**Who needs it**
- Contract electronics makers who run many short jobs, two shifts a day, and repair their own machines.
- They need a mid-speed pick and place machine. It takes surface-mount parts from tape and sets them on circuit boards in a production line.

**What it must do**
- Parts: 01005 chips up to 6 × 6 mm, 4 mm high and 1 g.
- Rate: 18,000 parts an hour.
- Accuracy: 50 µm at three sigma.
- Boards: 60 to 400 mm wide, up to 400 mm long, 0.5 to 4 mm thick, 2 kg.
- Boards keep 3 mm free along both long edges and may carry parts 20 mm deep underneath.
- Room for at least 50 reels of 8 mm tape. Tapes of 8 to 56 mm to EIA-481, on reels of 180 and 330 mm.
- The next job's reels are loaded away from the machine. One person swaps the whole set within 5 minutes.

**What it must fit**
- Boards pass from left to right at 940 mm, with SMEMA signals to the neighbours.
- Space in use: 1,700 mm along the line, 2,300 mm deep.
- Mass with loaded reels: 2,200 kg at most.
- Supply: 400 V three-phase, 1.8 kW, and compressed air at 6 bar.
- A static-safe indoor hall.

**Safety and upkeep**
- Opening a guard that operators use stops all motion.
- The electrics can be reached while the machine stands in its line.
- Worn or failed parts are changed on site with hand tools.

**Making and price**
- 200 machines a year, at a middle price.
- The maker is a sheet-metal and machining shop with an assembly hall.
- It has no budget for press dies or large castings, and little for moulds.

# The design

**What 18,000 parts an hour asks**

A part costs two strokes, one to pick and one to place, plus its share of the trip between reels and board. I allow 70 ms a stroke: 40 ms down and up, 20 ms to bring the next nozzle, 10 ms to settle. From the pick line to the middle of a 400 mm board is about 360 mm. At 2 m/s and 20 m/s² that takes 0.28 s, so a round trip takes 0.56 s.

- One nozzle: 0.14 + 0.56 = 0.70 s, or 5,100 parts an hour.
- Six in a row: 0.23 s, or 15,400.
- Fourteen: 0.18 s, or about 20,000.

Fourteen in a row would need fourteen lifting drives and some 160 mm more travel. I put them on a rotating star, with one drive that pushes down whichever nozzle stands at the station.

**A star that leans**

The star's axis leans 20°, and its nozzles lie on a cone. Only the station's nozzle is upright. The opposite one is 42 mm higher and looks into a camera on the head, so parts are imaged during the work. With upright nozzles the camera would have to hang below the tips, so every load would detour to a fixed one.

The star has 1.2 g m². A step of 25.7° in 20 ms needs 4,490 rad/s², or 5.4 N m. Over a 70 ms stroke that is 2.9 N m rms, and the motor gives 3 N m rated and 9 N m peak. This motor's heat is one limit on the rate.

A nozzle with a 2.4 mm bore holds 0.36 N at 0.8 bar. With 1 g parts the step is stretched to 25 ms: 177 m/s² then pulls sideways with 0.18 N, and the spin at mid-step adds to it. That needs a friction of about 0.6, which a ceramic tip may not give, so the heaviest parts may need slower steps still. Two smaller bores serve the smaller parts, and a changer on the conveyor holds spares.

Parked tips stand 15 mm above the belts. A 4 mm part then passes 1.8 mm over a 4 mm part already placed.

**Carrying the head**

Moving parts come to about 50 kg along Y, of which carriage and head are 9 kg. Two linear motors give 1,000 N peak, hence the 20 m/s². Their trips take about 400 N rms, against 440 N rated, but hops between pads along Y bring that over the rating. Ball screws lose: 2 m/s on a 40 mm lead is 3,000 rev/min, and a 20 mm screw 1.3 m long whips at about 2,000. A 32 mm screw with both ends fixed would hold, but two of them add some 50 kg of inertia to the 50 kg they move.

The beam is a two-cell aluminium extrusion, 70 × 145 mm, with its rail face milled. Its second moment is 3.1 million mm⁴. At full acceleration the head bows it by 0.017 mm and its own load by 0.022 mm, which must die out before a nozzle lands.

The head reaches 390 mm to each side of the middle. The outermost 8 mm pocket lies at 387 mm.

The frame is welded from S235 plate: two box pylons with 25 mm inner walls, joined under the conveyor. A mineral casting 1.5 × 1.6 × 0.3 m would weigh 1.7 t before anything stood on it, and needs a large mould. Flat bars on the pylons carry rails and magnets. They are milled and ground in one set-up after stress relief, so welding distortion doesn't reach the rails.

**Holding thin boards flat**

Squeezing a board between its edges is simplest, but a 400 × 400 × 0.5 mm board buckles at about 5 N. I clamp each edge upward instead, against a lip that covers only the free 3 mm. A lift table raises support pins and two thin blades together. Its 25 mm cylinder gives 245 N at 5 bar. The 14 kg table, its rods and a 2 kg board take about 165 N, which leaves 80 N to clamp.

The lane opens from 50 to 460 mm on two ball screws, tied by toothed belts to one stepper. Six antistatic edge belts move the boards. The pins park 25 mm below them.

**Sixty reels that roll away**

Changing 50 feeders one by one, at 10 s each, takes over 8 minutes. So feeders and reels stand on a trolley with 60 slots at 12.5 mm.

A trolley on an uneven floor can't set the pick height. Ramps on the frame therefore lift its table 10 mm clear, and the table floats until two coned pins find the frame. Sprung bolts lock them. Sixteen feeders come with it, each with a steel plate, a sprocket behind a 60:1 worm, and a second drive that peels the cover foil.

The sprocket pulls 5.9 N rated. I estimate up to 5.7 N of drag for the widest full reel on its plain rods. That is thin, and the foil, drawn backward, adds up to 1.3 N. Only the peak, twice the rating, covers both. So the rods need rollers, unless the motor's heat over short steps is worked out and proves low enough.

Empty tape falls to a pneumatic knife with 980 N. Its edge is raked 20 mm, so it cuts a few tapes at a time.

**Guards and stopping**

Two hoods on gas springs cover the work space, and the front one has a folding window. Hood switches, stop button and trolley plug all open one safety relay. It cuts belts and feeders at once and dumps the air, while the amplifiers brake. The amplifiers' safe-stop line also holds in two relays on the head board. They cut the 12 V of the nozzles' small turning motors, which would otherwise run on. From 2 m/s, 50 kg stops in 0.1 s and 100 mm with 1,000 N, the full peak of both motors.

**Making 200 a year**

Covers, brackets and frame plates are laser-cut, then bent or welded, so they need no dies. Most head and gantry pieces are milled or turned from aluminium. The beam and the heat sinks are extruded, and each profile needs its die at the extruder's. The feeders' ABS shells are moulded, 3,200 a year in seven shapes. Three of the shapes are needed only 200 times a year, and are the weakest case for a mould. If quotes for the seven moulds exceed the small budget, these three must be printed in a dissipative plastic. The foil flaps are printed in PA12, in six widths.

Rails, motors, scales, cylinders, amplifiers, computer and monitor are bought.

**Cables and air**

Energy chains carry the lines along both pylons to the beam, and one more goes to the head. The Y loops turn at about 42 mm, six diameters of the 7 mm motor cable, so it must be a high-flex type. A slip ring with a two-way air union feeds the star: one circuit holds waiting parts, the other picks and blows off.

**Build and repair**

The frame is set on its feet first, then gets lift, conveyor, cutter and Y rails. Beam and head are built on the bench, and the head is leak-tested before it is pinned on. Electrics, hoods and covers follow, and the trolley rolls in last. Four side doors lie clear of the neighbours' conveyors, and give access to breakers, fuses, supplies, amplifiers and computer.

**Check against the brief**

- Parts: to be tested. Parts of 1 g depend on the tip's friction, and the smallest chips on the placing accuracy.
- Rate: missed with 10 mm hops. The estimate is 20,000 an hour. It takes the nozzles' 16 mm stroke at the drive's full 1 m/s, and the X and Z motors' heat in many short hops and strokes is unsettled. It leaves out the hops from pad to pad: 10 mm at 20 m/s² takes 45 ms, 25 ms over the star's step, and makes it 17,600 an hour. Where each pick is from the next reel, 12.5 mm takes 50 ms, and the rate falls to 15,300. So the controller must overlap hops with the nozzle's rise and fall, except beside tall parts, and what that wins is to be timed. If they run along Y, hops and trips at 18,000 an hour take about 590 N rms, against 440 N rated, so the Y motors and their amplifiers must be rated higher. At the force per length of these 190 mm coils, 295 N each takes about 255 mm, and the saddles are 240 mm long: coils, saddles and amplifiers are to be worked out.
- Accuracy: to be tested. The X and Y scales read 0.5 µm.
- Boards: missed for the thinnest. The lane takes 50 to 460 mm, the lips are 460 mm long, a 4 mm board has 1.2 mm to spare under them, and 25 mm is free below. But a bare 400 × 400 × 0.5 mm board sags about 14 mm between the belts, which leaves 11 mm for parts 20 mm deep. The pins must park at least 10 mm lower, with a longer lift stroke.
- Reels: 60 places, met. The 25 dividers in the bin suit the sixteen feeders, and 35 more come loose with the trolley, for a full row of 8 mm reels. All seven tape widths from 8 to 56 mm have a feeder. Reels of 330 mm fit. Those of 180 mm run on the bin's floor without a cradle, to be tested.
- Swap in 5 minutes: to be tested. It takes a second trolley. The dock ramps rise at 20°, and the push with a full table is to be worked out; if it is too much for one person, they must be flatter. Feeders and reels are no hold for pushing, so two upright bars stand at the trolley's front, 950 mm high and clear of the feeders' way out.
- Line: met. Belts stand at 930 mm, and the feet raise them to 940. The tips of the dock ramps are then 655 mm above the floor, still 10 mm below the underside of the trolley's table, and the ramps lift it by 20 mm instead of 10. SMEMA connectors are fitted.
- Space: met, 1,654 of 1,700 mm along the line, with the monitor that stands out at the right, and 2,055 of 2,300 mm from keyboard tray to mains inlet, which leaves 245 mm for the plug.
- Mass: not yet shown. The estimate is 1,990 of 2,200 kg, with sixteen feeders. A full row with its reels, and the stronger Y motors, are to be added up.
- Supply: 400 V and air met, with the regulator at 5 bar; 1.8 kW to be tested.
- Static: to be tested. The belts are antistatic and the side covers earthed. Ordinary plastics would hold a charge beside boards and parts, so the acetal rails under the belts and the ABS feeder shells are dissipative grades. The polycarbonate window and corner panes have a dissipative coat, which the panes get after bending. The paths from all these to earth are to be measured.
- Guards: missed in one point. A wide feeder drawn out by hand leaves a gap that lets a hand in to the beam, so feeders must stay locked while the trolley is docked. A lock that closes over all the latches as the table docks is to be worked out. Empty slots would leave the same gap: 21 aluminium blanks fill them, each held by a screw from under the table, and 39 more come loose for jobs with fewer feeders. The slot strip comes down to 8 mm above the feeders, since a hand would fit through at 42 mm. Stopping time is to be tested.
- Electrics in line: missed in part. Safety relay, contactors, transformer, valves and conveyor board lie behind the middle side panels, which the neighbours' conveyors can block. These must hang above or below the units behind the doors; cable room is to be worked out.
- Site repair: missed in the head and in part of the feeders. Turning motors, valves and the star's own motor are bonded in, so a failed one costs the piece that holds it. The springs that press tape and foil are welded to the feeder's plate, and are changed with it. Screws must hold them instead. The plate's edge is only 2 mm thick, so the springs need tabs against its side, whose room beside the tape must be checked. The ball bushes of lift and lane have screwed flanges, since bonded ones would need heat to come out. A lane rod is changed with the stand that it is bonded in. For the head, would a complete spare do for the buyer?
- Lane width has no switch and finds zero against sleeves, which costs a slow run at start-up.
- Price: not costed.

**What comes next**

1. Work out and draw what is still open: stronger Y motors, lower support pins, rollers for the reel rods, the feeders' lock, all electrics behind the doors, and screws for the feeders' springs. The model that follows has none of these yet.
2. Release waits until every miss is put right, every test is passed and the price is known.
3. Ask the buyer about the head before then.

design.py (build123d, millimetres) builds the pieces and their assembly, and ends with product, the parts list, where each made piece names the folder of its shop programs. Its other words: bodies: what moves as one, the first standing still; joins: how the copies of a body hold; joints: a tree, each at 0 in the pose drawn; stops: copies that meet at the end of a range; loops: pins that close a linkage; couples: gears, screws, belts and cables; followers: pushed along until they touch; springs: their two ends; cables: drawn only; order: each copy with the way it comes from, and how far; show: about six seconds of the product at work; yearly: how many are made in a year; spec: the ratings, loads, sizes and flows of such a product; drives: what moves each axis; tools: tool points with their payload. Part 1 of 7:

FILE: design.py
import math
from collections import defaultdict, namedtuple
from contextlib import contextmanager
from functools import cache

from build123d import *


def pm(size):
    return -size, size


def row(count, pitch, middle=0):
    return [middle + (k - (count - 1) / 2) * pitch for k in range(count)]


# ---- Sizes. X runs with the boards, Y from front to rear, Z up from the floor.
HALF_W, HALF_D = 750, 833
SKIN_T, SKIN_R = 1.5, 1.5  # cover sheet and its inner bend radius
SKIN_IN = HALF_W - SKIN_T
LEFT, RIGHT = -1, 1
HANDS = {LEFT: "Left", RIGHT: "Right"}

# Metric screws: pitch, clearance hole, and head diameter, head height and key for each kind
PITCH = {2: 0.4, 2.5: 0.45, 3: 0.5, 4: 0.7, 5: 0.8, 6: 1, 8: 1.25, 10: 1.5, 24: 3}
CLEAR = {2: 2.4, 2.5: 2.9, 3: 3.4, 4: 4.5, 5: 5.5, 6: 6.6, 8: 9, 10: 11}
COUNTERBORE = {2: 4.4, 2.5: 5.5, 3: 6.5, 4: 8, 5: 10, 6: 11, 8: 15, 10: 18}
CAP, BUTTON, SUNK, GRUB = "ISO4762", "ISO7380", "ISO10642", "ISO4026"
SCREW_NAMES = {CAP: "Cap screw", BUTTON: "Button screw", SUNK: "Countersunk screw", GRUB: "Set screw"}
HEADS = {
    CAP: {2: (3.8, 2, 1.5), 2.5: (4.5, 2.5, 2), 3: (5.5, 3, 2.5), 4: (7, 4, 3), 5: (8.5, 5, 4), 6: (10, 6, 5), 8: (13, 8, 6)},
    BUTTON: {3: (5.7, 1.65, 2), 4: (7.6, 2.2, 2.5), 5: (9.5, 2.75, 3), 6: (10.5, 3.3, 4)},
    SUNK: {2: (4.48, 1.24, 1.3), 3: (6.72, 1.86, 2), 4: (8.96, 2.48, 2.5), 6: (13.44, 3.72, 4)},
    GRUB: {2: (2, 0, 0.9), 3: (3, 0, 1.5), 4: (4, 0, 2)},
}
INTERFERENCE, BOND_GAP = 0.01, 0.03  # on the diameter: of a bearing's seat, and of one that is set in retaining compound
CLINCH_HOLE, CLINCH_SHANK = 4.2, 0.9  # self-clinching nuts and standoffs M3
CABLE_BUSHES = {5.5: 3, 8: 2, 14: 1.5, 25: 21.5, 40: 20, 54: 12}  # hole, and the length that lies in it
DRILL_POINT = 0.3  # height of a twist drill's cone over its diameter

STEEL, SHEET, ALU, ALU_SHEET = "mild steel S235", "steel DC01", "aluminium 6061-T6", "aluminium 5052-H32"
STAINLESS, STAINLESS_BAR, ACETAL = "stainless steel 304", "stainless steel 303", "acetal (POM) static-dissipative"
WHITE, RED, BLACK, DARK = "#ecedee paint", "#b3121b paint", "#141516 paint", "#2c2e30 paint"
BRIGHT, BLACK_PLASTIC, GREY_PLASTIC = "aluminium", "#161718 plastic", "#c4c6c4 plastic"

# Chassis: two welded box pylons, joined by a box under the conveyor
SKIRT_Z = 130  # underside of chassis and covers
SOLE_T, WALL_T, RIB_T, END_T, BED_T, DECK_T, SHELF_T = 25, 25, 20, 10, 25, 25, 20
SOLE_Z = SKIRT_Z + SOLE_T
WALL_X, WALL_Y = 535, 720  # inner face, half length
WALL_OUT = WALL_X + WALL_T
BED_Z, BED_X = 970, (490, 746.5)
BED_UNDER = BED_Z - BED_T
END_Y = HALF_D - SKIN_T  # outer face of the end plates
CABINET_X, CABINET_DEPTH = 562, 110
CABINET_MID = (CABINET_X + HALF_W) / 2
CROSS_Y, RIB_Y = 305, 640
DECK_Z, DECK_Y = 760, 325
TUNNEL_Y, TUNNEL_Z = 292, 850  # the conveyor's way through the pylons
TUNNEL_T, TUNNEL_RIM = 2, 30  # its floor
SHELF_Z, SHELF_Y = 698, -560  # dock shelf: top and front edge
CHUTE_SLOT = (-400, 360, -360, -336)
DOCK_RAIL_X, DOCK_RAIL_T, DOCK_RAIL_YS, DOCK_RAIL_FLARE, DOCK_RAMP = 408, 8, (-830, -775, -720, -440), 15, 30  # tip, end of the flare, top of the ramp, end
DUCT_X, DUCT_ZS, DUCT_SIZE = 660, (300, 760), (130, 200)  # cable windows of the pylon ribs
CROSSING_Z, WALL_PORT = 230, (220, 70)  # cable windows from pylon to pylon
CROSS_PORT, SHELF_PORT, PORT_D = (470, 620), (470, -480), 40
# The seats of the Y rails and magnets are flat bars, which are milled and ground together on the finished weldment
SEAT_X, SEAT_BAR, SEAT_H, SEAT_SHOULDER, SEAT_GROUND = (490, 550), 30, 25, 3, 0.3
TRACK_SEAT_W, TRACK_SEAT_BAR, TRACK_SEAT_H = 110, 10, 8
SEAT_Z, TRACK_Z = BED_Z + SEAT_H, BED_Z + TRACK_SEAT_H
POST_X, POST_Z, POST_T = (608, 698), 1135, 20  # buffer posts
BAND_POST_X, BAND_POST_Y, BAND_POST_T = 420, 811, 15
HANGER_X, HANGER_Z = (440, 556), 720
STAY_T, STAY_W = 10, 40  # uprights for the gas springs and the ridge
FOOT_X, FOOT_Y, FOOT_D, FOOT_H, FOOT_NECK_D, FOOT_STUD = 622, 705, 150, 38, 90, 24
FOOT_STUD_Z, FOOT_STUD_L, FOOT_GAP = 14, 180, 8

TRANSPORT_Z, LANE_Y, LANE_W, LANE_RANGE = 930, -244.5, 300, (50, 460)
SIDE_HALF, SIDE_T, SIDE_Z = 748, 10, (-65, 0.2)
EDGE_GUIDE, GUIDE_OUT, GUIDE_LEAD = (496, 5), 2.25, (14, 3.5)  # the board's edge runs along these strips: length and height, how far they stand out, lead-in
CLEAR_EDGE, LIP_Z = 3, SIDE_Z[1] + EDGE_GUIDE[1]  # belt, blade and lip keep to the board's clear edge
SECTION_PITCH, BELT_CENTRES, BELT_T, BELT_W, BELT_Y, PULLEY_D = 498, 470, 1, 3, 0.8, 20
PULLEY_Z = -BELT_T - PULLEY_D / 2
BELT_MOTOR_D, BELT_MOTOR_L, BELT_SHAFT_D = 25, 52, 4
BELT_RAIL, LIP = (430, 4, 15), (460, 2)
BLADE_T, BLADE_TOP, BLADE_LIFT, BLADE_PIN_X, BLADE_PIN = 1, -4, 9, 150, (4, 5.5, 3, 7)
BLADE_PIN_ZS, PULLEY_HUB = (-33, -55), (7, 6)  # the blade's guides lie under the 25 mm that a board needs; the pulley's hub points into the side
STAND_X, STAND_T, STAND_W, STAND_FOOT, STAND_Z = 400, 20, 50, (90, 15), 900
CARRIER_T, LANE_ROD_D, LANE_ROD_Z, LANE_ROD_SEAT, LANE_SCREW_Z, LANE_LEAD = 30, 12, 800, 10, 842, 4
BALL_BUSH, BUSH_FLANGE = (12, 21, 30), (32, 6, 42.5)  # LMK12UU; its flange: square and hole circle, thickness, and the spot face that it is sunk in
LANE_BEARING = (8, 22, 7, 12.5)  # 608: bore, outside, width, over the inner ring
LANE_BEARING_SEAT = LANE_BEARING[1] - INTERFERENCE
STAND_YS = (LANE_Y - SIDE_T, LANE_Y + LANE_RANGE[1] + 2 * GUIDE_OUT + SIDE_T + CARRIER_T)  # their inner faces
TIMING_D, TIMING_W, TIMING_T, TIMING_YS = 22.2, 9, 1.4, (282, 301)  # HTD 3M, 24 teeth
STEPPER_X, STEPPER_Z, STEPPER_W, STEPPER_L, STEPPER_HOLES = 315, 791, 56.4, 56, 47.14  # NEMA 23
LIFT_TABLE, LIFT_STROKE, LIFT_RODS, LIFT_ROD_L = (460, 486, 8), 30, (170, 150), 130
LIFT_CYLINDER = (40, 70, 25, 12)
SUPPORT_PIN_H = 75
LIFT_Z = TRANSPORT_Z + BLADE_TOP + BLADE_LIFT - SUPPORT_PIN_H - LIFT_STROKE  # pins and blades rise to one level
LIGHT_BARRIER, BARRIER_XS = (22, 12, 14), (-590, 50, 590)  # entry, stop position and exit
CHANGER, CHANGER_TOP, CHANGER_PITCH, CHANGER_SEATS = (190, 44, 22), 3.5, 12, 14
CHANGER_GROOVE, CHANGER_SEAT_Y, COMB_T, COMB_SLOT = (3.4, -38, -16, 5), -18, 1.5, 5.5  # width, ends and depth of a seat's groove
REJECT_BOX = (90, 44, 34)
# Tape cutter on the dock shelf
CUTTER_X, CUTTER_HALF, CUTTER_STROKE, KNIFE_T, KNIFE_Y = -20, 392, 45, 6, (-452, -362)
KNIFE_RAKE, KNIFE_TAIL, KNIFE_PLAY = 20, (40, -540), 0.3  # how far one end of the edge trails; width and end of a guide tail
KNIFE_GROUND = 0.2  # off the plates of knife and anvil
SHEAR_GAP, KNIFE_PAD_L = 0.02, 20  # brass-faced screws carry the knife, and are set to this gap under the anvil, however the shelf lies
KNIFE_PADS = [*[(x, -394) for x in row(4, 200)], *[(x, -470) for x in pm(CUTTER_HALF - KNIFE_TAIL[0] / 2)]]
ANVIL_T, ANVIL_Y, GIB_W, GIB_T = 8 - KNIFE_GROUND, (-404, -CROSS_Y - RIB_T / 2), 24, 8
ANVIL_BAR = (8, 20)
CUTTER_CYLINDER, KNIFE_LINK_H = (64, 86, 50, 20), 40
DUCT_Z, DEFLECTOR = (716, 880), [(-1, 862), (-1, 907), (-29, 935)]
DUCT_RAMP, CUTTER_GUARD = [(-13, 715), (-1, 734), (-1, 742)], [(-28, 0), (0, 0), (0, 90), (-10, 136)]  # the two walls of the funnel over the anvil's window

# Profile rails and their blocks, to the catalogue; every second hole of the two larger rails is drawn
Guide = namedtuple("Guide", "rail_w rail_h block_w block_l height across along screw pitch")
GUIDE_20 = Guide(20, 17.5, 44, 77, 30, 32, 36, 5, 120)
GUIDE_15 = Guide(15, 15, 34, 61, 28, 26, 26, 4, 120)
GUIDE_9 = Guide(9, 6.5, 20, 29, 10, 15, 10, 3, 20)
GUIDE_PLAY, MOTOR_GAP, SCALE_T, SCALE_GAP = 0.04, 0.8, 0.3, 0.8

# Y axis: a rail, a scale and an iron-core linear motor on each pylon
BEAM_Y, Y_RANGE = -155, (-450, 570)
Y_RAIL_X, Y_RAIL_L, Y_RAIL_MID, Y_BLOCK_Y, Y_SCALE_X = 528, 1290, -95, 80, 499
Y_TRACK_X, Y_TRACK = 640, (100, 1270, 10)  # width, length, height
Y_TRACK_SCREWS, Y_COIL = 11, (70, 190)
SEAT_L, SEAT_DATUM, TRACK_SEAT_L = Y_RAIL_L + 20, Y_RAIL_X + GUIDE_20.rail_w / 2 - sum(SEAT_X) / 2, Y_TRACK[1] + 10
SADDLE_X, SADDLE_Y, SADDLE_T = (492, 700), 120, 20
SADDLE_Z = SEAT_Z + GUIDE_20.height
Y_BUFFER, X_BUFFER, END_BUFFER = (50, 25), (30, 35), (40, 20)  # diameter, length
SINK_W, SINK_L, SINK_H, SINK_FINS = 100, 150, 48, 7
FAN_W, FAN_H, FAN_HOLES = 92, 25, 82.5
TRAIL_Y_X, TRAIL_Y_DROP = 719, -380  # trailing cables beside the magnets, and where they go down into the pylon
CHAIN_W, CHAIN_END, CHAIN_Y_X, CHAIN_Y_FIXED = 37, (20, 19, 3), 717.5, -70  # energy chains: width, and length, height and wall of an end bracket
TROUGH_Y, TROUGH_H, CHAIN_LUG = (-340, 550), 30, (66, 24, 3)

# Beam and X axis
BEAM_X, BEAM_DEPTH, BEAM_Z = 490, 70, (1015, 1160)
BEAM_WALLS, BEAM_WEB_Z = (8, 14, 16), 1060  # front and bottom, rear, top and web
BEAM_END_W, BEAM_END_Y, BEAM_END_Z = 60, 50, 1198
X_RAIL_L, X_RAIL_ZS, X_BLOCK_X = 960, (1033, 1142), 33
X_TRACK, X_COIL = (60, 920, 9), (42, 120)
X_MID_Z = sum(X_RAIL_ZS) / 2
TRAY_DEPTH, TRAY_Z = 78, 1088  # cable tray on the front of the beam
CARRIAGE_X, X_RANGE = -30, (-360, 420)
CARRIAGE_HALF, CARRIAGE_T, CARRIAGE_Z = 65, 12, (965, 1200)
CARRIAGE_Y = BEAM_Y + BEAM_DEPTH / 2 + GUIDE_15.height  # its front face
BRIDGE_T, BRIDGE_L = 25, 108
BRACKET_T, BRACKET_X, BRACKET_Y, BRACKET_Z, APRON_X = 2, (-150, 180), (-182, -4), (-100, 82), (-75, 145)
LOOP_SLOT, CHAIN_X_ENDS, CHAIN_X_AHEAD = (90, -172, -134), (72, 340), 90.5  # the X chain rolls through the deck; its ends are screwed to deck and tray
HEAD_BOARD, BOARD_T, STANDOFF_L = (300, 64), 1.6, 8
HEAD_BOARD_HOLES = [(x, y) for x in (-144, -72, 0, 144) for y in pm(26)]
VISION = (220, 42, 18)
BOARD_CAMERA = (40, 44, 48)

# Placement head. Its origin is the tip of the nozzle at the station
TIP_Z, SEGMENTS, STAR_TILT, APEX = 945, 14, 20, 180  # the segments lie on a cone, whose tip is APEX above the nozzle
INDEX = 360 / SEGMENTS
SEGMENT_STROKE, PUSHER_GAP = 16, 1
NOZZLE_L, SPINDLE_D, TURN_MOTOR_D, TURN_MOTOR_Z = 10, 2.5, 10, (17, 39)
NOZZLE_FLANGE_Z, NOZZLE_FLANGE_D, NOZZLE_RING = 4, 8, (7.5, 0.7, 0.6)  # an O-ring holds a nozzle with 2 N: its height, its cord, and the gap that it is squeezed to
# Bore and tip, and the parts that each takes. 0.8 bar holds 1.4, 23 and 360 mN; the star steps in 25 ms or more with parts of 1 g
NOZZLES = {"Fine nozzle": (0.15, 0.35, "01005 and 0201"), "Nozzle": (0.6, 1.2, "0402 to 1206"), "Wide nozzle": (2.4, 3, "parts to 6 x 6")}
SPARE_NOZZLES, NOZZLE_SEAT = ["Fine nozzle"] * 3 + ["Wide nozzle"] * 3, (8.2, 0.3)
HOLDER_D, HOLDER_TOP = 12, 49
SPLINE_D, SPLINE_NUT, CAP_Z = 4, (10, 24), (105, 111)
SPRING_D, SPRING_WIRE, SPRING_COILS, SPRING_FREE = 6, 0.5, 22, 50
# Stations along the star's axis, measured up from the cone's tip
STAR_S, STAR_R, PLENUM_D, AIR_S, VALVE_R = (-118, -106), (51, 47), 28, -112, 26
FLANGE_D, FLANGE_T, FLANGE_SCREW_R, SHAFT_D, SHAFT_BORE, SHAFT_TOP = 60, 5, 18.5, 21, 7, 48
GALLERY, LANCE_D, NUT_DIMPLE = (44, 57, 3), 5, 4.5  # the ring of air under the flange: inside, outside, depth; the union's inner tube; a set screw's tip, from a spline nut's axis
FLANGE_RELIEF = 0.2  # the shaft seats on its boss alone; sealant fills this gap over the gallery's rim
STAR_BEARING = (17, 30, 7, 21.2)  # 6903: bore, outside, width, over the inner ring
STAR_BEARING_SEAT = STAR_BEARING[1] - INTERFERENCE
TOP_BEARING, TOP_BEARING_S, DISC_SPRING = (12, 24, 6, 15.8), 41, (17, 23.7, 0.4, 0.9)  # 6901; its spring (bore, outside, strip, fitted height) preloads both bearings with 100 N
TOP_BEARING_SEAT, THREAD_TOP = TOP_BEARING[1] + INTERFERENCE, 38
HOUSING_HALF, HOUSING_S, HOUSING_SCREW = 38, (-42, 26), 29
STATOR_D, ROTOR_D, STATOR_S, ENCODER_S, LOCKNUT_S = 68, 42, (-28, 22), 29, 34
RETAINER_D, RETAINER_T, RETAINER_SCREW_R = 48, 2, 19.5
LID_T, LID_ROOM, LID_DOWEL = 28, (57, 14), (33.5, 20)
SLIP_RING_D, SLIP_RING_L, SLIP_FLANGE_D, UNION_PORT_Z = 32, 34, 48, 25
STAR_BOARD_D, STAR_BOARD_GAP, STAR_BOARD_HOLES = 68, 4, [polar(24, a) for a in (0, 180)]
BACK_Y, BACK_T, BACK_HALF, BACK_Z, CHEEK_T = -75, 8, 62, (49, 250), 6
PUSHER_X, PUSHER_Z, PUSHER_T, FINGER_T = (-24, 30), (76, 114), 5.5, 6
Z_RAIL_X, Z_RAIL_L, Z_MOTOR_X, Z_ROD_Y, Z_STOP = -13, 55, 17, -50, (20, 31, 10)
Z_STROKE = SEGMENT_STROKE + PUSHER_GAP
Z_SPRING_COILS, Z_SPRING_FREE = 36, 80
PART_CAMERA_Y, PART_CAMERA_Z = (138, 178), (8, 150)
GENERATOR = (60, 24, 16)
MOTOR_LEAD_S, READER_LEAD_S, TURN_LEAD_Z, STAR_SEAL_D = 0, 35, 34, 5.5

# Electrics and air, on the outer faces of the pylon walls
UNIT_Z, UNIT_FLANGE, UNIT_LUG = 530, 2, 14
UNITS = {  # width, height, depth
    "Breakers": (108, 90, 75), "Fuse block": (45, 90, 75), "Mains filter": (70, 190, 85), "Contactor": (45, 90, 95), "Transformer": (240, 200, 130), "Safety relay": (45, 100, 115),
    "Supply 24 V": (62, 125, 125), "Supply 48 V": (48, 125, 125), "Servo drive": (60, 180, 150), "Head drive": (70, 150, 110), "Computer": (200, 200, 90),
    "Valve island": (90, 80, 65), "Air unit": (100, 150, 70)}
INLET_Z, INLET_BODY_D, INLET_FLANGE, INLET_SCREWS = 300, 46, 75, 60
EARTH_AT, EARTH_TAB_AT, PANEL_EARTH_YS, PANEL_EARTH_Z = (680, 400), (60, 290), (-590, 250, 590), 330
IO_BOARD = (200, 100)
IO_BOARD_HOLES = [(u, v) for u in (*pm(IO_BOARD[0] / 2 - 5), *pm(34)) for v in pm(IO_BOARD[1] / 2 - 5)]
IO_SOCKETS = {**{name: (u, 38) for name, u in zip(("exit", "front 1", "front 2", "front 3", "stop", "entry", "rear 1", "rear 2", "rear 3", "stepper"), row(10, 17))},
              **{name: (u, -38) for name, u in zip(("valves", "console", "power", "safety", "bus", "fan"), (-70, -42, -14, 16, 42, 70))}}
HEAD_SOCKETS = {"z scale": (-74, 14), "force": (-54, 14), "star encoder": (-36, 14), "star motor": (-16, 14), "slip ring": (16, 14), "z motor": (36, 14), "vacuum": (56, 14),
                "part camera": (78, 14), "board camera": (100, 14), "vision": (124, 14), "motors in": (-75, -16), "signals in": (-42, -16), "x scale": (-15, -16)}

HINGE_Y, HINGE_Z, HOOD_RAISED, HOOD_MOST, HOOD_T, HOOD_BACK = 35, 1405, 7, 20, 2, 27
ROOF = [(750, -112), (695, -40), (286, 28), (207, -46)]  # right half of its section
BROW = [(750, -112), (409, -76), (305, -133)]  # and of the lower edge of its face
FACE_Y, FACE_LEAN, TRIM_W, TRIM_T = -792, 37, 28, 2
ARM_X, ARM_T, HOOD_PIVOT = 330, 6, (8, 6.5, 6, 7)
RIDGE, RIDGE_Z, RIDGE_END_T, RIDGE_POST_Z = (60, 30, 2), 1335, 6, 1270  # a tube across the machine
RIDGE_HALF, RIDGE_EAR_T = 680, 8
GAS_X, GAS_HEAD, GAS_FOOT, GAS_BARREL_L, GAS_ROD_L = 718, (400, -125), (330, 1090), 182, 195
GAS_PIVOT, GAS_LUG_T, GAS_EYE_HALF = (8, 8.5, 6, 9), 6, 4.25
GAS_BOSS_L = BED_X[1] - STAY_T - GAS_X - GAS_EYE_HALF
VISOR_AT, VISOR, VISOR_NOTCH, VISOR_SWING, VISOR_HINGE_X = (-735, -62), (1370, 262, 4), 178, 100, 130
VISOR_RAIL, HOOD_SWITCH = (25, 8), (40, 20, 24)
KEY_AT, KEY_GAP = (sum(POST_X) / 2, VISOR_NOTCH - 16), 14  # the window's key, and how far its switch lies below it

# Covers
BAND_Z, BAND_OUT, BAND_TOP_Y = (965, 1034, 1075), 10, 785  # bottom, underside of the nose, top
COVER_TOP = BAND_Z[0] - 1
OPENING_X, DOCK_Z, DOCK_STEP_Z, DOCK_DEPTH = (-408, 366), 707, 647, 240
DOCK_STEP_X = {LEFT: (506, 541), RIGHT: (467, CABINET_X - 2)}
DOCK_SCREWS = {LEFT: [(548, 780), (548, 920)], RIGHT: [(466, 920), (548, 866), (548, 780)]}
SWITCH_X, SWITCH_Z, SWITCH_BODY_D, SWITCH_PLATE, SWITCH_KNOB_D = -634, 802, 50, 80, 54
BEZEL, BEZEL_Z, BEZEL_SCREWS, BEZEL_WINDOW = (120, 132), 810, (53, 58), (88, 92)
DOOR, DOOR_SCREW_X, DOOR_SCREW_ZS = (-90, 86, 150, 646), 75, (185, 395, 605)
HATCH = (-60, 60, 200, 590)  # service opening behind the door
SLOT_PITCH, SLOTS, BANK_X = 12.5, 60, -395  # the feeder bank, and its left edge
STRIP_HALF, STRIP_Z, STRIP_T, STRIP_MARKS = 452, (968, 1040), 1, ((987, 28, 11), (1019, 24, 8))  # height, length, width of the lower and upper marks
STRIP_LOW, STRIP_LIP = 937, 20  # between the dock covers it comes down to just above the feeders, and a lip stiffens it
SCREEN_T, SCREEN_Y, SCREEN_BEND_Z, SCREEN_LIPS = 2, 715, 1278, (16, 70, 370)  # side screens: lip at the ends, in the middle, and half its length
REAR_SCREEN_IN = BAND_POST_Y - BAND_TOP_Y + 6
REAR_SCREEN_Z, VENT_Y, VENT_PITCH, VENT_ZS = 1325, 470, 104, (230, 740)
CORNER_Y, CORNER_ZS, CORNER_GAP, CORNER_SCREW_Y, CORNER_SCREW_ZS = 690, (1076, 1284), 5, 703, row(3, 80, 1180)  # the guards of the four corners
SIDE_SEAM_Y = 316  # doors lie to both sides of the next machine's conveyor

# Console, on a post at the right cabinet
MAST_X, MAST_Y, MAST_D, MAST_WALL, MAST_Z = 668, -890, 60, 3, (835, 1539)
MAST_FOOT_T, MAST_CAP_T, MAST_TIE_Z, GUSSET_X = 10, 10, 905, 90  # two screws from within hold the top of the foot
MAST_FOOT, MAST_SCREWS, MAST_LUG_ZS, CONSOLE_T = (-36, 36, 680, 945), [(x, z) for x in pm(18) for z in (700, 774)], (850, 930), 4
CONSOLE_Y, CONSOLE_X, CONSOLE_Z, CONSOLE_LUG_ZS = -935, 14, (1035, 1430), (1120, 1370)
MONITOR, MONITOR_Z, SCREEN, SCREEN_UP = (436, 382, 46), 1368, (356, 282), 17
VESA, MAST_PORT_ZS, MAST_ENTRY_Z = 100, (1140, 1270), 810
PANEL_HALF, PANEL = 96, [(0, 1157), (0, 1172), (-45, 1172), (-85, 1104), (-85, 1087)]  # the button box, forward from the console plate
KEY_TRAY_HALF, KEY_TRAY = 198, [(0, 1045), (0, 1085), (-70, 1085), (-245, 1035), (-245, 1015)]
KEYBOARD, KEY_PITCH, KEYS = (380, 142, 10), 19, (15, 6)
BUTTON_HOLE, BUTTON_XS, STOP_BUTTON_D = 22.3, row(3, 52), 44  # IEC 60947-5-1 panel holes
LAMP_D, LAMP_ZS = 50, (1651, 1682, 1712, 1750, 1761)

# Feeder trolley
TROLLEY_Y, FRAME_X, FRAME_T = -1025, 398, 8  # its front, and the inner faces of its side frames
SKID_X, SKID_Z, SKID_END = (384, 436), (22, 175), -660
COLUMN_Y, FOOT_END_Y = (-650, -570), -380
FRONT_BAR, FRONT_BAR_Z, FRONT_BAR_HALF = (30, 60, 2), 208, 410
PUSH_BAR, PUSH_BAR_TOP = (15, 30), 950
CROSS_BAR, CROSS_BAR_Z = (30, 30, 2), 458
RUNNER, RUNNER_YS, SLIDE_X = (40, 8), (-975, -470), 330
WHEEL_D, WHEEL_W, WHEEL_Y, WHEEL_PIVOT = 100, 18, -940, (10, 20, 8, 8)
CASTOR_AT, CASTOR, CASTOR_PLATE, CASTOR_HOLES = (464, -440), (60, 24, 22, 82), 60, 46  # wheel, its width, its trail, height
TABLE_HALF, TABLE_Y, TABLE_Z, TABLE_T, GROOVE = 424, (-845, SHELF_Y - 1), 700, 25, (2.2, 5)
TABLE_LIFT, TABLE_PIN, TABLE_PIN_YS, TABLE_FLOAT = 10, (5, 50), (-820, -730), 3  # docked, the table stands so far over the trolley, and floats on four pins
STOP_BAR, CENTRING_BAR, CENTRING_ARM_T, CENTRING_ARM_YS = (25, 10), (12, 20), 8, (-700, -565)
SLOT_BLANK = (12, 40)  # flat bar
DOCK_PIN_X, DOCK_PIN, DOCK_GROOVE, DOCK_CONE = 300, (12, -30, 42), (8, 13, 19.2), (4, 12)  # diameter and ends, from the table's edge; tip and length of the cone
DOCK_PIN_PRESS = 0.035  # on the diameter: H7/s6
DOCK_LOCK, LOCK_STROKE = (32, 45, 16, 6), 4  # square, length, bore, bolt
LATCH_GROOVE, LATCH_T, LATCH_BARB, LATCH_PLAY = (120, 130, 2), 4, 0.8, 0.3  # from the table's front edge, and depth
LATCH_RAMP = 15  # the barb's slanted back bears on the groove's edge, and keeps the feeder home
BIN_Z, BIN_Y, BIN_TOPS = 178, (-992, -652), (290, 480)
DIVIDER_T, DIVIDER_TABS, DIVIDER_SLOT, BIN_BACK_Z = 1, ((-975, -950), (-840, -810)), 1.5, CROSS_BAR_Z - 20
REEL_D, REEL_AT, REEL_HUB_D, REEL_FULL_D, REEL_FLANGE, REEL_ROD_D, REEL_ROD_ANGLE = 330, (-825, 348), 100, 300, 1, 16, 35
REEL_RODS = [(REEL_AT[0] + y, REEL_AT[1] + z) for y, z in (polar((REEL_D + REEL_ROD_D) / 2, a - 90) for a in pm(REEL_ROD_ANGLE))]
WASTE_HALF, WASTE_Z, WASTE_END = 380, (28, 168), -325
WASTE_RIVETS = [*[(x, z) for x in pm(335) for z in (45, 155)], *[(x, 45) for x in pm(312)], *[(x, 100) for x in pm(358)], *[(x, 45) for x in row(3, 172)]]
# Feeders: y = 0 is the pick point, z = 0 the table
PICK_Y, PICK_Z, TAPE_T = -400, TRANSPORT_Z - TABLE_Z, 0.6
FEEDER_TOP = PICK_Z - TAPE_T - 0.1
FEEDER = [(-460, 0.2, 4), (-186, 0.2, 4), (-186, 36, 8), (-112, 132, 8), (32, 166, 8), (32, FEEDER_TOP, 12), (-418, FEEDER_TOP, 8), (-442, 206, 8), (-442, 152, 8), (-460, 132, 8)]
FEEDER_PLATE_X, SHELL_WALL, SHELL_DRAFT = (0.1, 2.1), 2, 1
SHELL_WELLS, WELL_D, WELL_FLOOR = [(-415, 185), (-320, 24), (-84, 168)], 9, 2
TAPE_WAY, TAPE_X = [(-468, 14), (-452, 30), (-92, PICK_Z), (36, PICK_Z), (62, 205), (62, 185)], 2.3
TAPE_BEND = 12
TAPE_HOLE, TAPE_HOLE_X, TAPE_ASIDE = 1.5, TAPE_X + 1.75, {8: 3.5, 12: 5.5, 16: 7.5, 24: 11.5, 32: 14.2, 44: 20.2, 56: 26.2}  # EIA-481: sprocket holes, and from them to the pockets
SPROCKET_TEETH, TAPE_PITCH, SPROCKET_X, WORM_WHEEL_D, WORM_D, WORM_X, WORM_RATIO = 40, 4, TAPE_HOLE_X - 0.5, 30, 5, 7, 60
SPROCKET_R, SPROCKET_BORE, SPROCKET_FLAT = SPROCKET_TEETH * TAPE_PITCH / (2 * math.pi), 13, 5.8
SPROCKET_Z = PICK_Z - TAPE_T / 2 - SPROCKET_R
WORM_DROP = (WORM_WHEEL_D + WORM_D) / 2 + 0.1
WINDOW_Y, WINDOW_LAND_Y, WINDOW_T, WINDOW_SLOPE, WINDOW_Z = (-112, 20), -45, 0.8, 1, FEEDER_TOP + 0.45
WINDOW_OPEN, LAND_Z = {1: 14, 2: 14, 3: 18, 4: 22, 5: 26, 6: 26}, PICK_Z + 0.2
POCKETS = {8: (3.6, 1.2), 12: (7, 4.5), 16: (11, 4.5), 24: (19, 4.5), 32: (23, 4.5), 44: (35, 4.5), 56: (47, 4.5)}  # width and depth on the tapes that are loaded
LEDGE_X, CHANNEL_DEPTH, CHANNEL_OVER, RIB_WALL, RIB_DRAFT, RIB_GAP = 5.1, (3, 7), 1.5, 1.4, 0.5, 0.5  # the channel is 3 deep for 8 mm tape, and 7 for the others
NOSE_YS, NOSE_X, NOSE_ZS, CENTRING_PIN, CENTRING_AT = (5.5, 25, 38), (4.8, 10.2), (176, 189.4), (3, 16), (6.2, 180)
FLAP_AT, FLAP_OPENING, FLAP_OUT, FLAP_PIN = (-455, 120), (56, 128), 7.1, 2.6
PEEL_Y, PEEL_Z, ROLLER_Y, LEAF_ROOT_Y, LEAF_PRESS = -260, 209, -292, (-268, -250), 0.4
ROLLER_D, ROLLER_X, ROLLER_BORE, TYRE_D, TYRE_X, ROLLER_PIN = 17.6, (2.3, 10.2), (4.1, 7), 20, 5, (4, 5, 3, 2)
PEEL_GROOVE_D, PEEL_GROOVE_X, PEEL_BELT = 16, (2.8, 4.1), 1
ROLLER_Z, TYRE_STRETCH = LAND_Z + LEAF_PRESS - TYRE_D / 2, 0.4
FEEDER_BEARING, FEEDER_BEARING_X = (4, 9, 4, 5.6), 4  # 684
FEEDER_MOTOR_Y, FEEDER_BOARD, FEEDER_BOARD_AT = (-64, -29), (84, 26), (-245, 55)
FEEDER_SOCKETS = {"pickup": (38.5, -6), "motor": (27, 9.5), "encoder": (35.5, 9.5), "keypad": (-38.5, 0.5), "peel motor": (3, 9.5), "peel encoder": (11, 9.5)}  # side entry, facing the nearest edge
PICKUP, PICKUP_AT, KEYPAD_Z, KEYPAD_TAIL_Z = (10, 20, 5), (-195, 17), 184, 170
# first slot, slots taken, tape
FEEDERS = [(6, 6, "Tape 56"), (16, 4, "Tape 32 blue"), (20, 4, "Tape 32 violet"), (26, 5, "Tape 44"), (32, 3, "Tape 24 white"), (38, 2, "Tape 12 grey"), (42, 2, "Tape 16"),
           (46, 3, "Tape 24 grey"), (50, 2, "Tape 12 white"), (52, 2, "Tape 12 grey"), (54, 1, "Tape 8 white"), (55, 1, "Tape 8 blue"), (56, 1, "Tape 8 blue"),
           (57, 1, "Tape 8 white"), (58, 1, "Tape 8 white"), (59, 1, "Tape 8 white")]
TAPES = {"Tape 56": (56, "#b9b7c2"), "Tape 44": (44, "#7c7c7c"), "Tape 32 blue": (32, "#8fa3bd"), "Tape 32 violet": (32, "#746c86"), "Tape 24 white": (24, "#efefef"),
         "Tape 24 grey": (24, "#7c7c7c"), "Tape 16": (16, "#707070"), "Tape 12 grey": (12, "#666666"), "Tape 12 white": (12, "#eee6da"), "Tape 8 white": (8, "#f4f4f0"), "Tape 8 blue": (8, "#4c4868")}
KEYPAD_W = {1: 7, 2: 12, 3: 12, 4: 26, 5: 36, 6: 46}
SHELLS = {8: (1, "1"), 12: (2, "2"), 16: (2, "2 wide"), 24: (3, "3"), 32: (4, "4"), 44: (5, "5"), 56: (6, "6")}  # for each tape: slots taken, and the shell


# ---- Sketches and features
X, Y, Z = Vector(1, 0, 0), Vector(0, 1, 0), Vector(0, 0, 1)
SIDE, FRONT, PLAN = (Plane.YZ, X), (Plane.XZ, Y), (Plane.XY, Z)  # a sketch plane, and the axis that it is extruded along
TURNED = Rot(0, 0, 180)


def outline(*points):
    """A polygon through (u, v); a third number rounds that corner."""
    with BuildSketch() as sketch:
        Polygon(*[p[:2] for p in points], align=None)
        for u, v, radius in (p for p in points if len(p) > 2 and p[2]):
            fillet(sketch.vertices().sort_by_distance((u, v))[0], radius)
    return sketch.sketch


def both_ways(*half):
    """The corners of a shape that is symmetric about u = 0, from those of its right half."""
    return [*half, *[(-p[0], *p[1:]) for p in reversed(half) if p[0]]]


def rect(u0, u1, v0, v1, radius=0):
    return outline((u0, v0, radius), (u1, v0, radius), (u1, v1, radius), (u0, v1, radius))


def discs(d, *centres):
    with BuildSketch() as sketch:
        with Locations(*centres or [(0, 0)]):
            Circle(d / 2)
    return sketch.sketch


def slots(length, width, centres, angle=0):
    with BuildSketch() as sketch:
        with Locations(*centres):
            SlotOverall(length, width, rotation=angle)
    return sketch.sketch


def windows(w, h, radius, centres):
    with BuildSketch() as sketch:
        with Locations(*centres):
            RectangleRounded(w, h, radius) if radius else Rectangle(w, h)
    return sketch.sketch


def folded(t, r, *points):
    """Section of a bent sheet: one face runs through the points, the metal lies to its left, r is the inner radius."""
    line = [Vector(*p) for p in points]
    ways = [(b - a).normalized() for a, b in zip(line, line[1:])]
    near, far = [], []
    for k, p in enumerate(line):
        before, after = ways[max(k - 1, 0)], ways[min(k, len(ways) - 1)]
        turn = before.cross(after).Z
        q = p + Z.cross(before + after) * (t / (1 + before.dot(after)))
        radii = (0, 0) if abs(turn) < 1e-6 else (r + t, r) if turn > 0 else (r, r + t)
        near.append((p.X, p.Y, radii[0]))
        far.append((q.X, q.Y, radii[1]))
    return outline(*near, *reversed(far))


def pad(view, sketch, start, end, mode=Mode.ADD):
    """Extrudes a sketch between two stations on the view's axis."""
    plane, axis = view
    extrude(Pos(axis * min(start, end)) * (plane * sketch), amount=abs(end - start), dir=axis, mode=mode)


def cut(view, sketch, start, end):
    pad(view, sketch, start, end, Mode.SUBTRACT)


def block(xs, ys, zs, mode=Mode.ADD):
    pad(PLAN, rect(*xs, *ys), *zs, mode)


def spin(*points, about=Axis.Z, mode=Mode.ADD):
    """Revolves a half section of (radius, station) points about Z, Y or X."""
    plane = Plane.XZ if about == Axis.Z else Plane.XY if about == Axis.Y else Plane.YX
    revolve(plane * outline(*points), about, mode=mode)


def ring(bore, d, start, end, about=Axis.Z):
    spin((bore / 2, start), (d / 2, start), (d / 2, end), (bore / 2, end), about=about)


# ---- Holes. A screw gives every piece that it joins its hole, so that the holes of a joint are in line.
# depth: of the full diameter; thread: depth tapped; bore: (diameter, depth) of a counterbore above "at"; cone: a countersink's diameter
Drilling = namedtuple("Drilling", "at way d depth thread bore cone reamed", defaults=(0, None, 0, False))
HOLES = defaultdict(dict)


def hole(piece, at, way, d, depth, **kind):
    at, way = Vector(at), Vector(way).normalized()
    HOLES[piece][tuple(round(v, 2) + 0 for v in (*at, *way))] = Drilling(at, way, d, depth, **kind)


def drill(piece):
    """Yields the solids to cut away for the piece's drilled, reamed and tapped holes."""
    for h in HOLES[piece].values():
        r = (h.d - PITCH[h.d]) / 2 if h.thread else h.d / 2
        mouth = [(h.d / 2, 0)]
        if h.bore:
            mouth = [(h.bore[0] / 2, -h.bore[1]), (h.bore[0] / 2, 0), (h.d / 2, 0)]
        if h.cone:
            mouth = [(h.cone / 2, 0), (h.d / 2, (h.cone - h.d) / 2)]
        if h.thread:
            mouth += [(h.d / 2, h.thread), (r, h.thread)]
        section = [(0, mouth[0][1]), *mouth, (r, h.depth), (0, h.depth + 2 * r * DRILL_POINT)]
        yield Plane(h.at, z_dir=h.way) * Solid.revolve(Face(Wire.make_polygon([(u, 0, v) for u, v in section])), 360, Axis.Z)


def holes(piece):
    if HOLES[piece]:
        add(list(drill(piece)), mode=Mode.SUBTRACT)


# ---- The parts list and the order of assembly
Copy = namedtuple("Copy", "name piece at body")
SHOULDER_SCREWS, PIECES, PLACES, BODIES = {}, {}, defaultdict(list), defaultdict(list, frame=[])
STEPS, JOINS, JOINTS, STOPS, DRIVES, COUPLES, FOLLOWERS, LOOPS, SPRINGS, CABLES = [[]], [], [], [], [], [], [], [], [], []


def made(piece, material, finish, **more):
    PIECES[piece] = {"folder": piece.lower().replace(" ", "_"), "material": material, "finish": finish, **more}


def bought(piece, name, finish, grams, **more):
    PIECES[piece] = {"bought": name, "finish": finish, "grams": grams, **more}


def male(d, start, end, pitch=None):
    return {"male": True, "d": d, "pitch": pitch or PITCH[d], "from": start, "to": end}


def place(piece, at, body="frame"):
    PLACES[piece].append(at)
    copy = Copy(f"{piece}-{len(PLACES[piece])}", piece, at, body)
    BODIES[body].append(copy.name)
    return copy


def step(copies, way, travel=60, **how):
    STEPS[-1].append({"put": [c.name for c in copies], **(how or {"from": Vector(way), "travel": travel})})
    return copies


def put(piece, at, way=Z, body="frame", travel=60, **how):
    """One step of the assembly: a copy at a place, or one at each of a list of places, coming from that way."""
    copies = step([place(piece, a, body) for a in (at if isinstance(at, list) else [at])], way, travel, **how)
    return copies if isinstance(at, list) else copies[0]


@contextmanager
def aside(name, way=Z, travel=100, **how):
    """What is put within this is built on the bench first, and goes in as one."""
    STEPS.append([])
    yield
    steps = STEPS.pop()
    STEPS[-1] += [{"group": name, "steps": steps}, {"put": ["@" + name], **(how or {"from": Vector(way), "travel": travel})}]


def join(how, copy, *others):
    JOINS.extend([copy.name, other.name, how] for other in others)


def point(at, *xyz):
    return (at * Pos(*xyz)).position


def heading(at, way):
    return point(at, Vector(way)) - at.position


def hole_in(copy, at, way, d, depth, **kind):
    """A hole that is given in the machine's coordinates."""
    back = copy.at.inverse()
    hole(copy.piece, point(back, at), heading(back, way), d, depth, **kind)


def tap_in(copy, at, way, d, reach, wall=None):
    """A thread for a screw that reaches so far in: blind, or right through a wall."""
    thread = wall + 2.5 * PITCH[d] if wall else math.ceil(reach + 1.5 * PITCH[d])
    hole_in(copy, at, way, d, math.ceil(thread + 2 * PITCH[d]), thread=thread)


def fasten(kind, d, length, spots, way, through, into, grip, sunk=0, wall=None, **how):
    """Screws whose heads bear at the spots, in the coordinates of the first copy that they pass through.
    grip: from there to the thread; sunk: depth of the counterbore; wall: thickness, if the thread goes right through."""
    through = through if isinstance(through, list) else [through]
    piece, way = f"{SCREW_NAMES[kind]} M{d}x{length}", heading(through[0].at, way)
    PIECES[piece] = {"bought": f"{kind} M{d}x{length}"}
    seats = [point(through[0].at, *spot) for spot in spots]
    for seat in seats:
        for k, copy in enumerate(through):
            hole_in(copy, seat, way, CLEAR[d], grip, bore=(COUNTERBORE[d], sunk) if sunk and not k else None, cone=HEADS[kind][d][0] if kind == SUNK and not k else 0)
        tap_in(into, seat + way * grip, way, d, length - grip, wall)
    return put(piece, [Plane(seat, z_dir=-way).location for seat in seats], -way, into.body, length + sunk + 2, **how)


def clinch(sheet, at, way):
    """A self-clinching M3 nut, pressed into a sheet that is too thin for a thread; it stands at that point, on the side of way."""
    PIECES["Clinch nut"] = {"bought": "CLINCH M3"}
    hole_in(sheet, at, -way, CLINCH_HOLE, 2)
    nut = put("Clinch nut", Plane(at, z_dir=way).location, way, sheet.body, 5)
    join("press", nut, sheet)
    return nut


def set_screw(d, length, copy, tip, way, wall, **how):
    """A set screw in a copy, whose tip bears on a shaft at that point of the copy."""
    piece, tip, way = f"{SCREW_NAMES[GRUB]} M{d}x{length}", point(copy.at, *tip), heading(copy.at, way)
    PIECES[piece] = {"bought": f"{GRUB} M{d}x{length}"}
    tap_in(copy, tip - way * wall, way, d, wall, wall)
    return put(piece, Plane(tip - way * length, z_dir=-way).location, -way, copy.body, wall + 1, **how)


def pivot(size, into, at, way, wall=None, **how):
    """A shoulder screw of (shoulder diameter, shoulder length, thread, thread length), whose shoulder bears at that point."""
    d, length, thread, reach = size
    piece = f"Shoulder screw {d}x{length}"
    SHOULDER_SCREWS[piece] = size
    bought(piece, f"precision shoulder screw {d} x {length}, M{thread}", "blackened steel", round(d * d * (length + 3 * d) / 160, 1), threads=[male(thread, [0, 0, 0], [0, 0, -reach])])
    tap_in(into, at, way, thread, reach, wall)
    return put(piece, Plane(at, z_dir=-way).location, -way, into.body, length + reach + 1, **how)


def dowel(d, length, tight, loose, at, way, out=None):
    """An ISO 2338 pin, pressed into one copy at that point; it stands out that way, into a slip hole of the other, if there is one."""
    piece, out = f"Dowel {d}x{length}", out or length / 2
    PIECES[piece] = {"bought": f"ISO2338 {d}x{length}"}
    hole_in(tight, at, -way, d, length - out + 1.5, reamed=True)
    if loose:
        hole_in(loose, at, way, d + 0.03, out + 1.5, reamed=True)
    join("press", put(piece, Plane(at + way * (out - length), z_dir=way).location, way, tight.body, length), tight)


def line_hole(d, copy, at, way, travel=20):
    """A rubber bush guards the cables from the edge of a hole; its flange lies at that point, on the side of way."""
    bought(f"Cable bush {d}", f"rubber cable bush for a {d} mm hole", "black rubber", round(d * d / 150, 1), material="rubber")
    join("press", copy, put(f"Cable bush {d}", Plane(at, z_dir=way).location, way, copy.body, travel))


def joint(name, kind, on, moves, at, axis, **more):
    JOINTS.append({"name": name, "type": kind, "on": on, "moves": moves, "at": Vector(at), "axis": Vector(axis), **more})


def stop(name, at, one, other):
    STOPS.append({"joint": name, "at": at, "between": [one.name, other.name]})


def drive(name, fixed, moving, rated, peak, speed, **more):
    DRIVES.append({"joint": name, "by": [fixed.name, moving.name], "rated": rated, "peak": peak, "speed": speed, **more})


def cable(d, finish, *runs):
    """A cable along runs of (body, corner, corner, ...). Corners are rounded; from one run to the next it hangs free."""
    through, radius = [], 3.2 * d
    for body, *corners in runs:
        line = [Vector(c) for c in corners]
        ways = [(b - a).normalized() for a, b in zip(line, line[1:])]
        through.append([body, line[0], ways[0]])
        for corner, before, after in zip(line[1:], ways, ways[1:]):
            lead = radius * math.tan(math.radians(before.get_angle(after)) / 2)
            through += [[body, corner - before * lead, before], [body, corner + after * lead, after]]
        through.append([body, line[-1], ways[-1]])
    CABLES.append({"d": d, "finish": finish, "through": through})

# ---- Standard parts
@cache
def make_screw(kind, d, length):
    head_d, head_h, key = HEADS[kind][d]
    heads = {CAP: [(d / 2, 0), (head_d / 2, 0), (head_d / 2, head_h), (0, head_h)],
             BUTTON: [(d / 2, 0), (head_d / 2, 0), (head_d * 0.45, head_h * 0.45), (key * 0.65, head_h), (0, head_h)],
             SUNK: [(d / 2, -head_h), (head_d / 2, 0), (0, 0)],
             GRUB: [(d / 2, 0), (0, 0)]}[kind]
    top = heads[-1][1]
    with BuildPart() as screw:
        spin((0, -length), (d / 2, -length), *heads)
        cut(PLAN, outline(*[polar(key / math.sqrt(3), 60 * k) for k in range(6)]), top - 0.4 * d, top)
    return screw.part


@cache
def make_shoulder_screw(d, length, thread, reach):
    top = length + 0.7 * d
    with BuildPart() as screw:
        spin((0, -reach), (thread / 2, -reach), (thread / 2, 0), (d / 2 - 0.02, 0), (d / 2 - 0.02, length), (0.8 * d, length), (0.8 * d, top), (0, top))
        cut(PLAN, outline(*[polar(d / 2 / math.sqrt(3), 60 * k) for k in range(6)]), top - 0.4 * d, top)
    return screw.part


@cache
def make_ring(bore, d, width):
    """A bearing ring, bush or coil spring, standing on z = 0."""
    with BuildPart() as part:
        ring(bore, d, 0, width)
    return part.part


@cache
def make_pin(d, length):
    with BuildPart() as pin:
        spin((0, 0), (0.4 * d, 0), (d / 2, d / 10), (d / 2, length - d / 10), (0.4 * d, length), (0, length))
    return pin.part


@cache
def make_clinch_nut():
    with BuildPart() as nut:
        spin((1.5, -CLINCH_SHANK), (CLINCH_HOLE / 2, -CLINCH_SHANK), (CLINCH_HOLE / 2, 0), (3.15, 0), (3.15, 1.5), (1.5, 1.5))
    return nut.part


@cache
def make_cable_bush(d):
    r, length, bore = d / 2, CABLE_BUSHES[d], min(d / 2 - 1.5, 12)
    with BuildPart() as bush:
        spin((bore, -length), (r + 0.1, -length), (r + 0.1, 0), (r + 2, 0), (r + 2, 1.5), (bore, 1.5))
    return bush.part


@cache
def make_box_unit(piece, w, depth, h):
    """A small bought unit with a plain case, standing on z = 0."""
    with BuildPart() as unit:
        pad(PLAN, rect(*pm(w / 2), *pm(depth / 2), min(w, depth) / 10), 0, h)
        holes(piece)
    return unit.part


@cache
def make_belt(pitch_d, centres, t, width):
    """An endless belt round two equal wheels, from the origin along X; its width runs along Y."""
    with BuildPart() as belt:
        pad(FRONT, slots(centres + pitch_d + 2 * t, pitch_d + 2 * t, [(centres / 2, 0)]), 0, width)
        cut(FRONT, slots(centres + pitch_d, pitch_d, [(centres / 2, 0)]), 0, width)
    return belt.part


# ---- Chassis
for hand in HANDS.values():
    for name in ("wall", "bed", "end plate", "hanger"):
        made(f"{hand} {name}", STEEL, DARK)
    made(f"{hand} rail seat", STEEL, "steel")
    made(f"{hand} dock rail", STEEL, DARK)
made("Track seat", STEEL, "steel")
made("Tunnel floor", SHEET, DARK)
for name in ("Sole", "Belly plate", "Cross wall", "Deck", "Dock shelf", "Pylon rib", "Rear end plate", "Buffer post", "Band post", "Spring post", "Ridge post"):
    made(name, STEEL, DARK)
made("Foot dish", STEEL, "zinc steel")
made("Foot nut", STEEL, "zinc steel")
PIECES["Foot locknut"] = {"bought": f"ISO4032 M{FOOT_STUD}"}
PIECES["Foot stud"] = {"bought": f"ROD M{FOOT_STUD}x{FOOT_STUD_L}"}


@cache
def make_sole():
    inner, outer, narrow, end = WALL_X - CABINET_MID, SKIN_IN - CABINET_MID, CABINET_X + SKIN_T - CABINET_MID, END_Y - END_T
    with BuildPart() as sole:
        pad(PLAN, outline((inner, -WALL_Y), (narrow, -WALL_Y), (narrow, -end), (outer, -end), (outer, end), (narrow, end), (narrow, WALL_Y), (inner, WALL_Y)), 0, SOLE_T)
        holes("Sole")
    return sole.part


@cache
def make_belly_plate():
    with BuildPart() as plate:
        block(pm(WALL_X), pm(DECK_Y), (0, SOLE_T))
        holes("Belly plate")
    return plate.part


@cache
def make_wall(side):
    """Inner wall of a pylon. The electrics hang on its outer face."""
    with BuildPart() as wall:
        pad(SIDE, outline(*both_ways((WALL_Y, SOLE_Z), (WALL_Y, BED_UNDER), (TUNNEL_Y, BED_UNDER), (TUNNEL_Y, TUNNEL_Z, 15))), 0, side * WALL_T)
        cut(SIDE, windows(*WALL_PORT, 15, [(0, CROSSING_Z), (0, DECK_Z + WALL_PORT[1] / 2)]), 0, side * WALL_T)
        holes(f"{HANDS[side]} wall")
    return wall.part


@cache
def make_cross_wall():
    with BuildPart() as wall:
        pad(FRONT, rect(*pm(WALL_X), SOLE_Z, DECK_Z - DECK_T), *pm(RIB_T / 2))
        cut(FRONT, windows(260, 170, 30, [(0, 560)]), *pm(RIB_T / 2))  # hand hole to the lift cylinder
        cut(FRONT, discs(PORT_D, *[(x, CROSS_PORT[1]) for x in pm(CROSS_PORT[0])]), *pm(RIB_T / 2))
        holes("Cross wall")
    return wall.part


@cache
def make_deck():
    with BuildPart() as deck:
        block(pm(WALL_X), pm(DECK_Y), (-DECK_T, 0))
        holes("Deck")
    return deck.part


@cache
def make_dock_shelf():
    """The trolley docks at its front edge; the tape cutter lies on it."""
    with BuildPart() as shelf:
        block(pm(WALL_X), (SHELF_Y, -CROSS_Y - RIB_T / 2), (-SHELF_T, 0))
        cut(PLAN, rect(*CHUTE_SLOT, 8), -SHELF_T, 0)
        cut(PLAN, discs(PORT_D, *[(x, SHELF_PORT[1]) for x in pm(SHELF_PORT[0])]), -SHELF_T, 0)
        holes("Dock shelf")
    return shelf.part


@cache
def make_pylon_rib():
    with BuildPart() as rib:
        pad(FRONT, rect(0, SKIN_IN - WALL_OUT, SOLE_Z, BED_UNDER - 3), *pm(RIB_T / 2))
        pad(FRONT, rect(0, BED_X[1] - WALL_OUT - 5, SOLE_Z, BED_UNDER), *pm(RIB_T / 2))
        cut(FRONT, windows(*DUCT_SIZE, 25, [(DUCT_X - WALL_OUT - 5, z) for z in DUCT_ZS]), *pm(RIB_T / 2))
        holes("Pylon rib")
    return rib.part


@cache
def make_end_plate(piece):
    """Closes a pylon, right behind its corner cabinet."""
    half = (HALF_W - CABINET_X) / 2 - 5
    with BuildPart() as plate:
        pad(FRONT, rect(*pm(half), SKIRT_Z, BED_UNDER), 0, END_T)
        if piece == "Left end plate":
            cut(FRONT, discs(SWITCH_BODY_D + 2, (SWITCH_X + CABINET_MID, SWITCH_Z)), 0, END_T)
        if piece == "Right end plate":
            cut(FRONT, rect(*HATCH, 10), 0, END_T)
        if piece == "Rear end plate":
            cut(FRONT, discs(INLET_BODY_D + 2, (0, INLET_Z)), 0, END_T)
        holes(piece)
    return plate.part


@cache
def make_bed(side):
    """Top of a pylon. The corner cabinets reach into the slits at its ends; the trailing cables drop through its notch."""
    slit = [(CABINET_X - 6, END_Y), (CABINET_X - 6, WALL_Y), (CABINET_X + 6, WALL_Y), (CABINET_X + 6, END_Y)]
    half = [(BED_X[0], END_Y), *slit, (BED_X[1], END_Y)]
    corners = [*half, *[(x, -y) for x, y in reversed(half)]]
    with BuildPart() as bed:
        pad(PLAN, outline(*[(side * (x - WALL_X), y) for x, y in corners]), -BED_T, 0)
        cut(PLAN, windows(76, 60, 10, [(side * (TRAIL_Y_X + 20 - WALL_X), TRAIL_Y_DROP)]), -BED_T, 0)
        holes(f"{HANDS[side]} bed")
    return bed.part


@cache
def make_rail_seat(side):
    """The rail is pushed against its shoulder."""
    half = (SEAT_X[1] - SEAT_X[0]) / 2
    section = [(-half, -SEAT_H), (half, -SEAT_H), (half, SEAT_SHOULDER), (SEAT_DATUM, SEAT_SHOULDER), (SEAT_DATUM, 0), (-half, 0)]
    with BuildPart() as seat:
        pad(FRONT, outline(*[(side * x, z) for x, z in section[::side]]), *pm(SEAT_L / 2))
        holes(f"{HANDS[side]} rail seat")
    return seat.part


@cache
def make_track_seat():
    with BuildPart() as seat:
        block(pm(TRACK_SEAT_W / 2), pm(TRACK_SEAT_L / 2), (-TRACK_SEAT_H, 0))
        holes("Track seat")
    return seat.part


@cache
def make_tunnel_floor():
    """Shuts the electrics in a pylon off from the conveyor's way; its rims cover the ribs' windows."""
    half = CROSS_Y - RIB_T / 2
    with BuildPart() as floor:
        pad(SIDE, folded(TUNNEL_T, TUNNEL_T, (-half, TUNNEL_RIM), (-half, -TUNNEL_T), (half, -TUNNEL_T), (half, TUNNEL_RIM)), 0, SKIN_IN - WALL_OUT - 0.5)
    return floor.part


@cache
def make_dock_rail(side):
    """Its flared tip steers the trolley in, and its ramp lifts the table off the trolley, to the height of the dock pins."""
    (tip, knee, crest, end), x, top = DOCK_RAIL_YS, side * DOCK_RAIL_X, TABLE_Z - TABLE_T
    flare = math.radians(DOCK_RAIL_FLARE)
    low, step_z, out = top - 70, top - DOCK_RAMP * 0.6, Vector(side * math.sin(flare), -math.cos(flare))
    reach = (knee - tip) / math.cos(flare)
    nose = Vector(x, knee) + out * reach
    with BuildPart() as rail:
        pad(PLAN, folded(DOCK_RAIL_T, DOCK_RAIL_T, *[(x, end), (x, knee), (nose.X, nose.Y)][::side]), low, SHELF_Z - SHELF_T)
        cut(SIDE, outline((SHELF_Y, top + 10), (tip - 10, top + 10), (tip - 10, step_z), (knee + 6, step_z), (crest, top, 40), (SHELF_Y, top)), x, x + side * 40)
        extrude(Plane((x, knee, 0), x_dir=out, z_dir=out.cross(Z)) * outline((6, step_z), (reach + 1, top - DOCK_RAMP), (reach + 1, top), (6, top)), amount=2 * DOCK_RAIL_T, both=True, mode=Mode.SUBTRACT)
    return rail.part


@cache
def make_buffer_post():
    with BuildPart() as post:
        pad(FRONT, outline(*both_ways(((POST_X[1] - POST_X[0]) / 2, 0), ((POST_X[1] - POST_X[0]) / 2, POST_Z - BED_Z, 5))), -POST_T, 0)
        holes("Buffer post")
    return post.part


@cache
def make_band_post():
    with BuildPart() as post:
        pad(FRONT, rect(0, SKIN_IN - BAND_POST_X, 0, BAND_Z[2] - SKIN_T - BED_Z), *pm(BAND_POST_T / 2))
        holes("Band post")
    return post.part


@cache
def make_hanger(side):
    """Carries a dock cover."""
    with BuildPart() as hanger:
        pad(FRONT, rect(0, side * (HANGER_X[1] - HANGER_X[0]), HANGER_Z, BED_UNDER), 0, END_T)
        holes(f"{HANDS[side]} hanger")
    return hanger.part


@cache
def make_spring_post():
    with BuildPart() as post:
        pad(SIDE, outline(*both_ways((STAY_W / 2, BED_Z), (STAY_W / 2, GAS_FOOT[1] + 20, 10))), -STAY_T, 0)
    return post.part


@cache
def make_ridge_post():
    with BuildPart() as post:
        pad(SIDE, rect(*pm(STAY_W), BED_Z, RIDGE_POST_Z), -STAY_T, 0)
        holes("Ridge post")
    return post.part


@cache
def make_foot_dish():
    with BuildPart() as dish:
        spin((0, 0), (FOOT_D / 2 - 2, 0), (FOOT_D / 2, 2), (FOOT_D / 2, 12), (FOOT_D / 2 - 8, 22), (FOOT_D / 2 - 28, FOOT_H - 4), (FOOT_NECK_D / 2 - 8, FOOT_H), (0, FOOT_H))
        holes("Foot dish")
    return dish.part


@cache
def make_foot_nut():
    """Levelling nut: it carries the sole, and is turned with a pin spanner."""
    h = SKIRT_Z - FOOT_H - FOOT_GAP
    with BuildPart() as nut:
        spin((0, 0), (FOOT_NECK_D / 2 - 2, 0), (FOOT_NECK_D / 2, 2), (FOOT_NECK_D / 2, h - 2), (FOOT_NECK_D / 2 - 2, h), (0, h))
        holes("Foot nut")
    return nut.part


@cache
def make_foot_locknut():
    with BuildPart() as nut:
        pad(PLAN, outline(*[polar(36 / math.sqrt(3), 60 * k) for k in range(6)]), 0, 21.5)
        cut(PLAN, discs(FOOT_STUD), 0, 21.5)
    return nut.part


@cache
def make_foot_stud():
    with BuildPart() as stud:
        ring(0, FOOT_STUD, -FOOT_STUD_L, 0)
    return stud.part


# ---- Conveyor, lift table and tape cutter
bought("Belt motor", "DC gear motor with encoder 25 mm, 24 V 1 A, 0.3 Nm, 430 rpm", "steel", 110)
bought("Belt motor shaft", "DC gear motor with encoder 25 mm, 24 V 1 A, 0.3 Nm, 430 rpm", "steel", 5)
bought("Idler stud", "flanged ball-bearing belt idler 20 mm with M4 stud", "steel", 2, threads=[male(4, [0, 0, 0], [0, -7, 0])])
bought("Idler wheel", "flanged ball-bearing belt idler 20 mm with M4 stud", BRIGHT, 4)
bought("Edge belt", "endless antistatic urethane flat belt 3 x 1", "#b8860b rubber", 4, material="rubber")
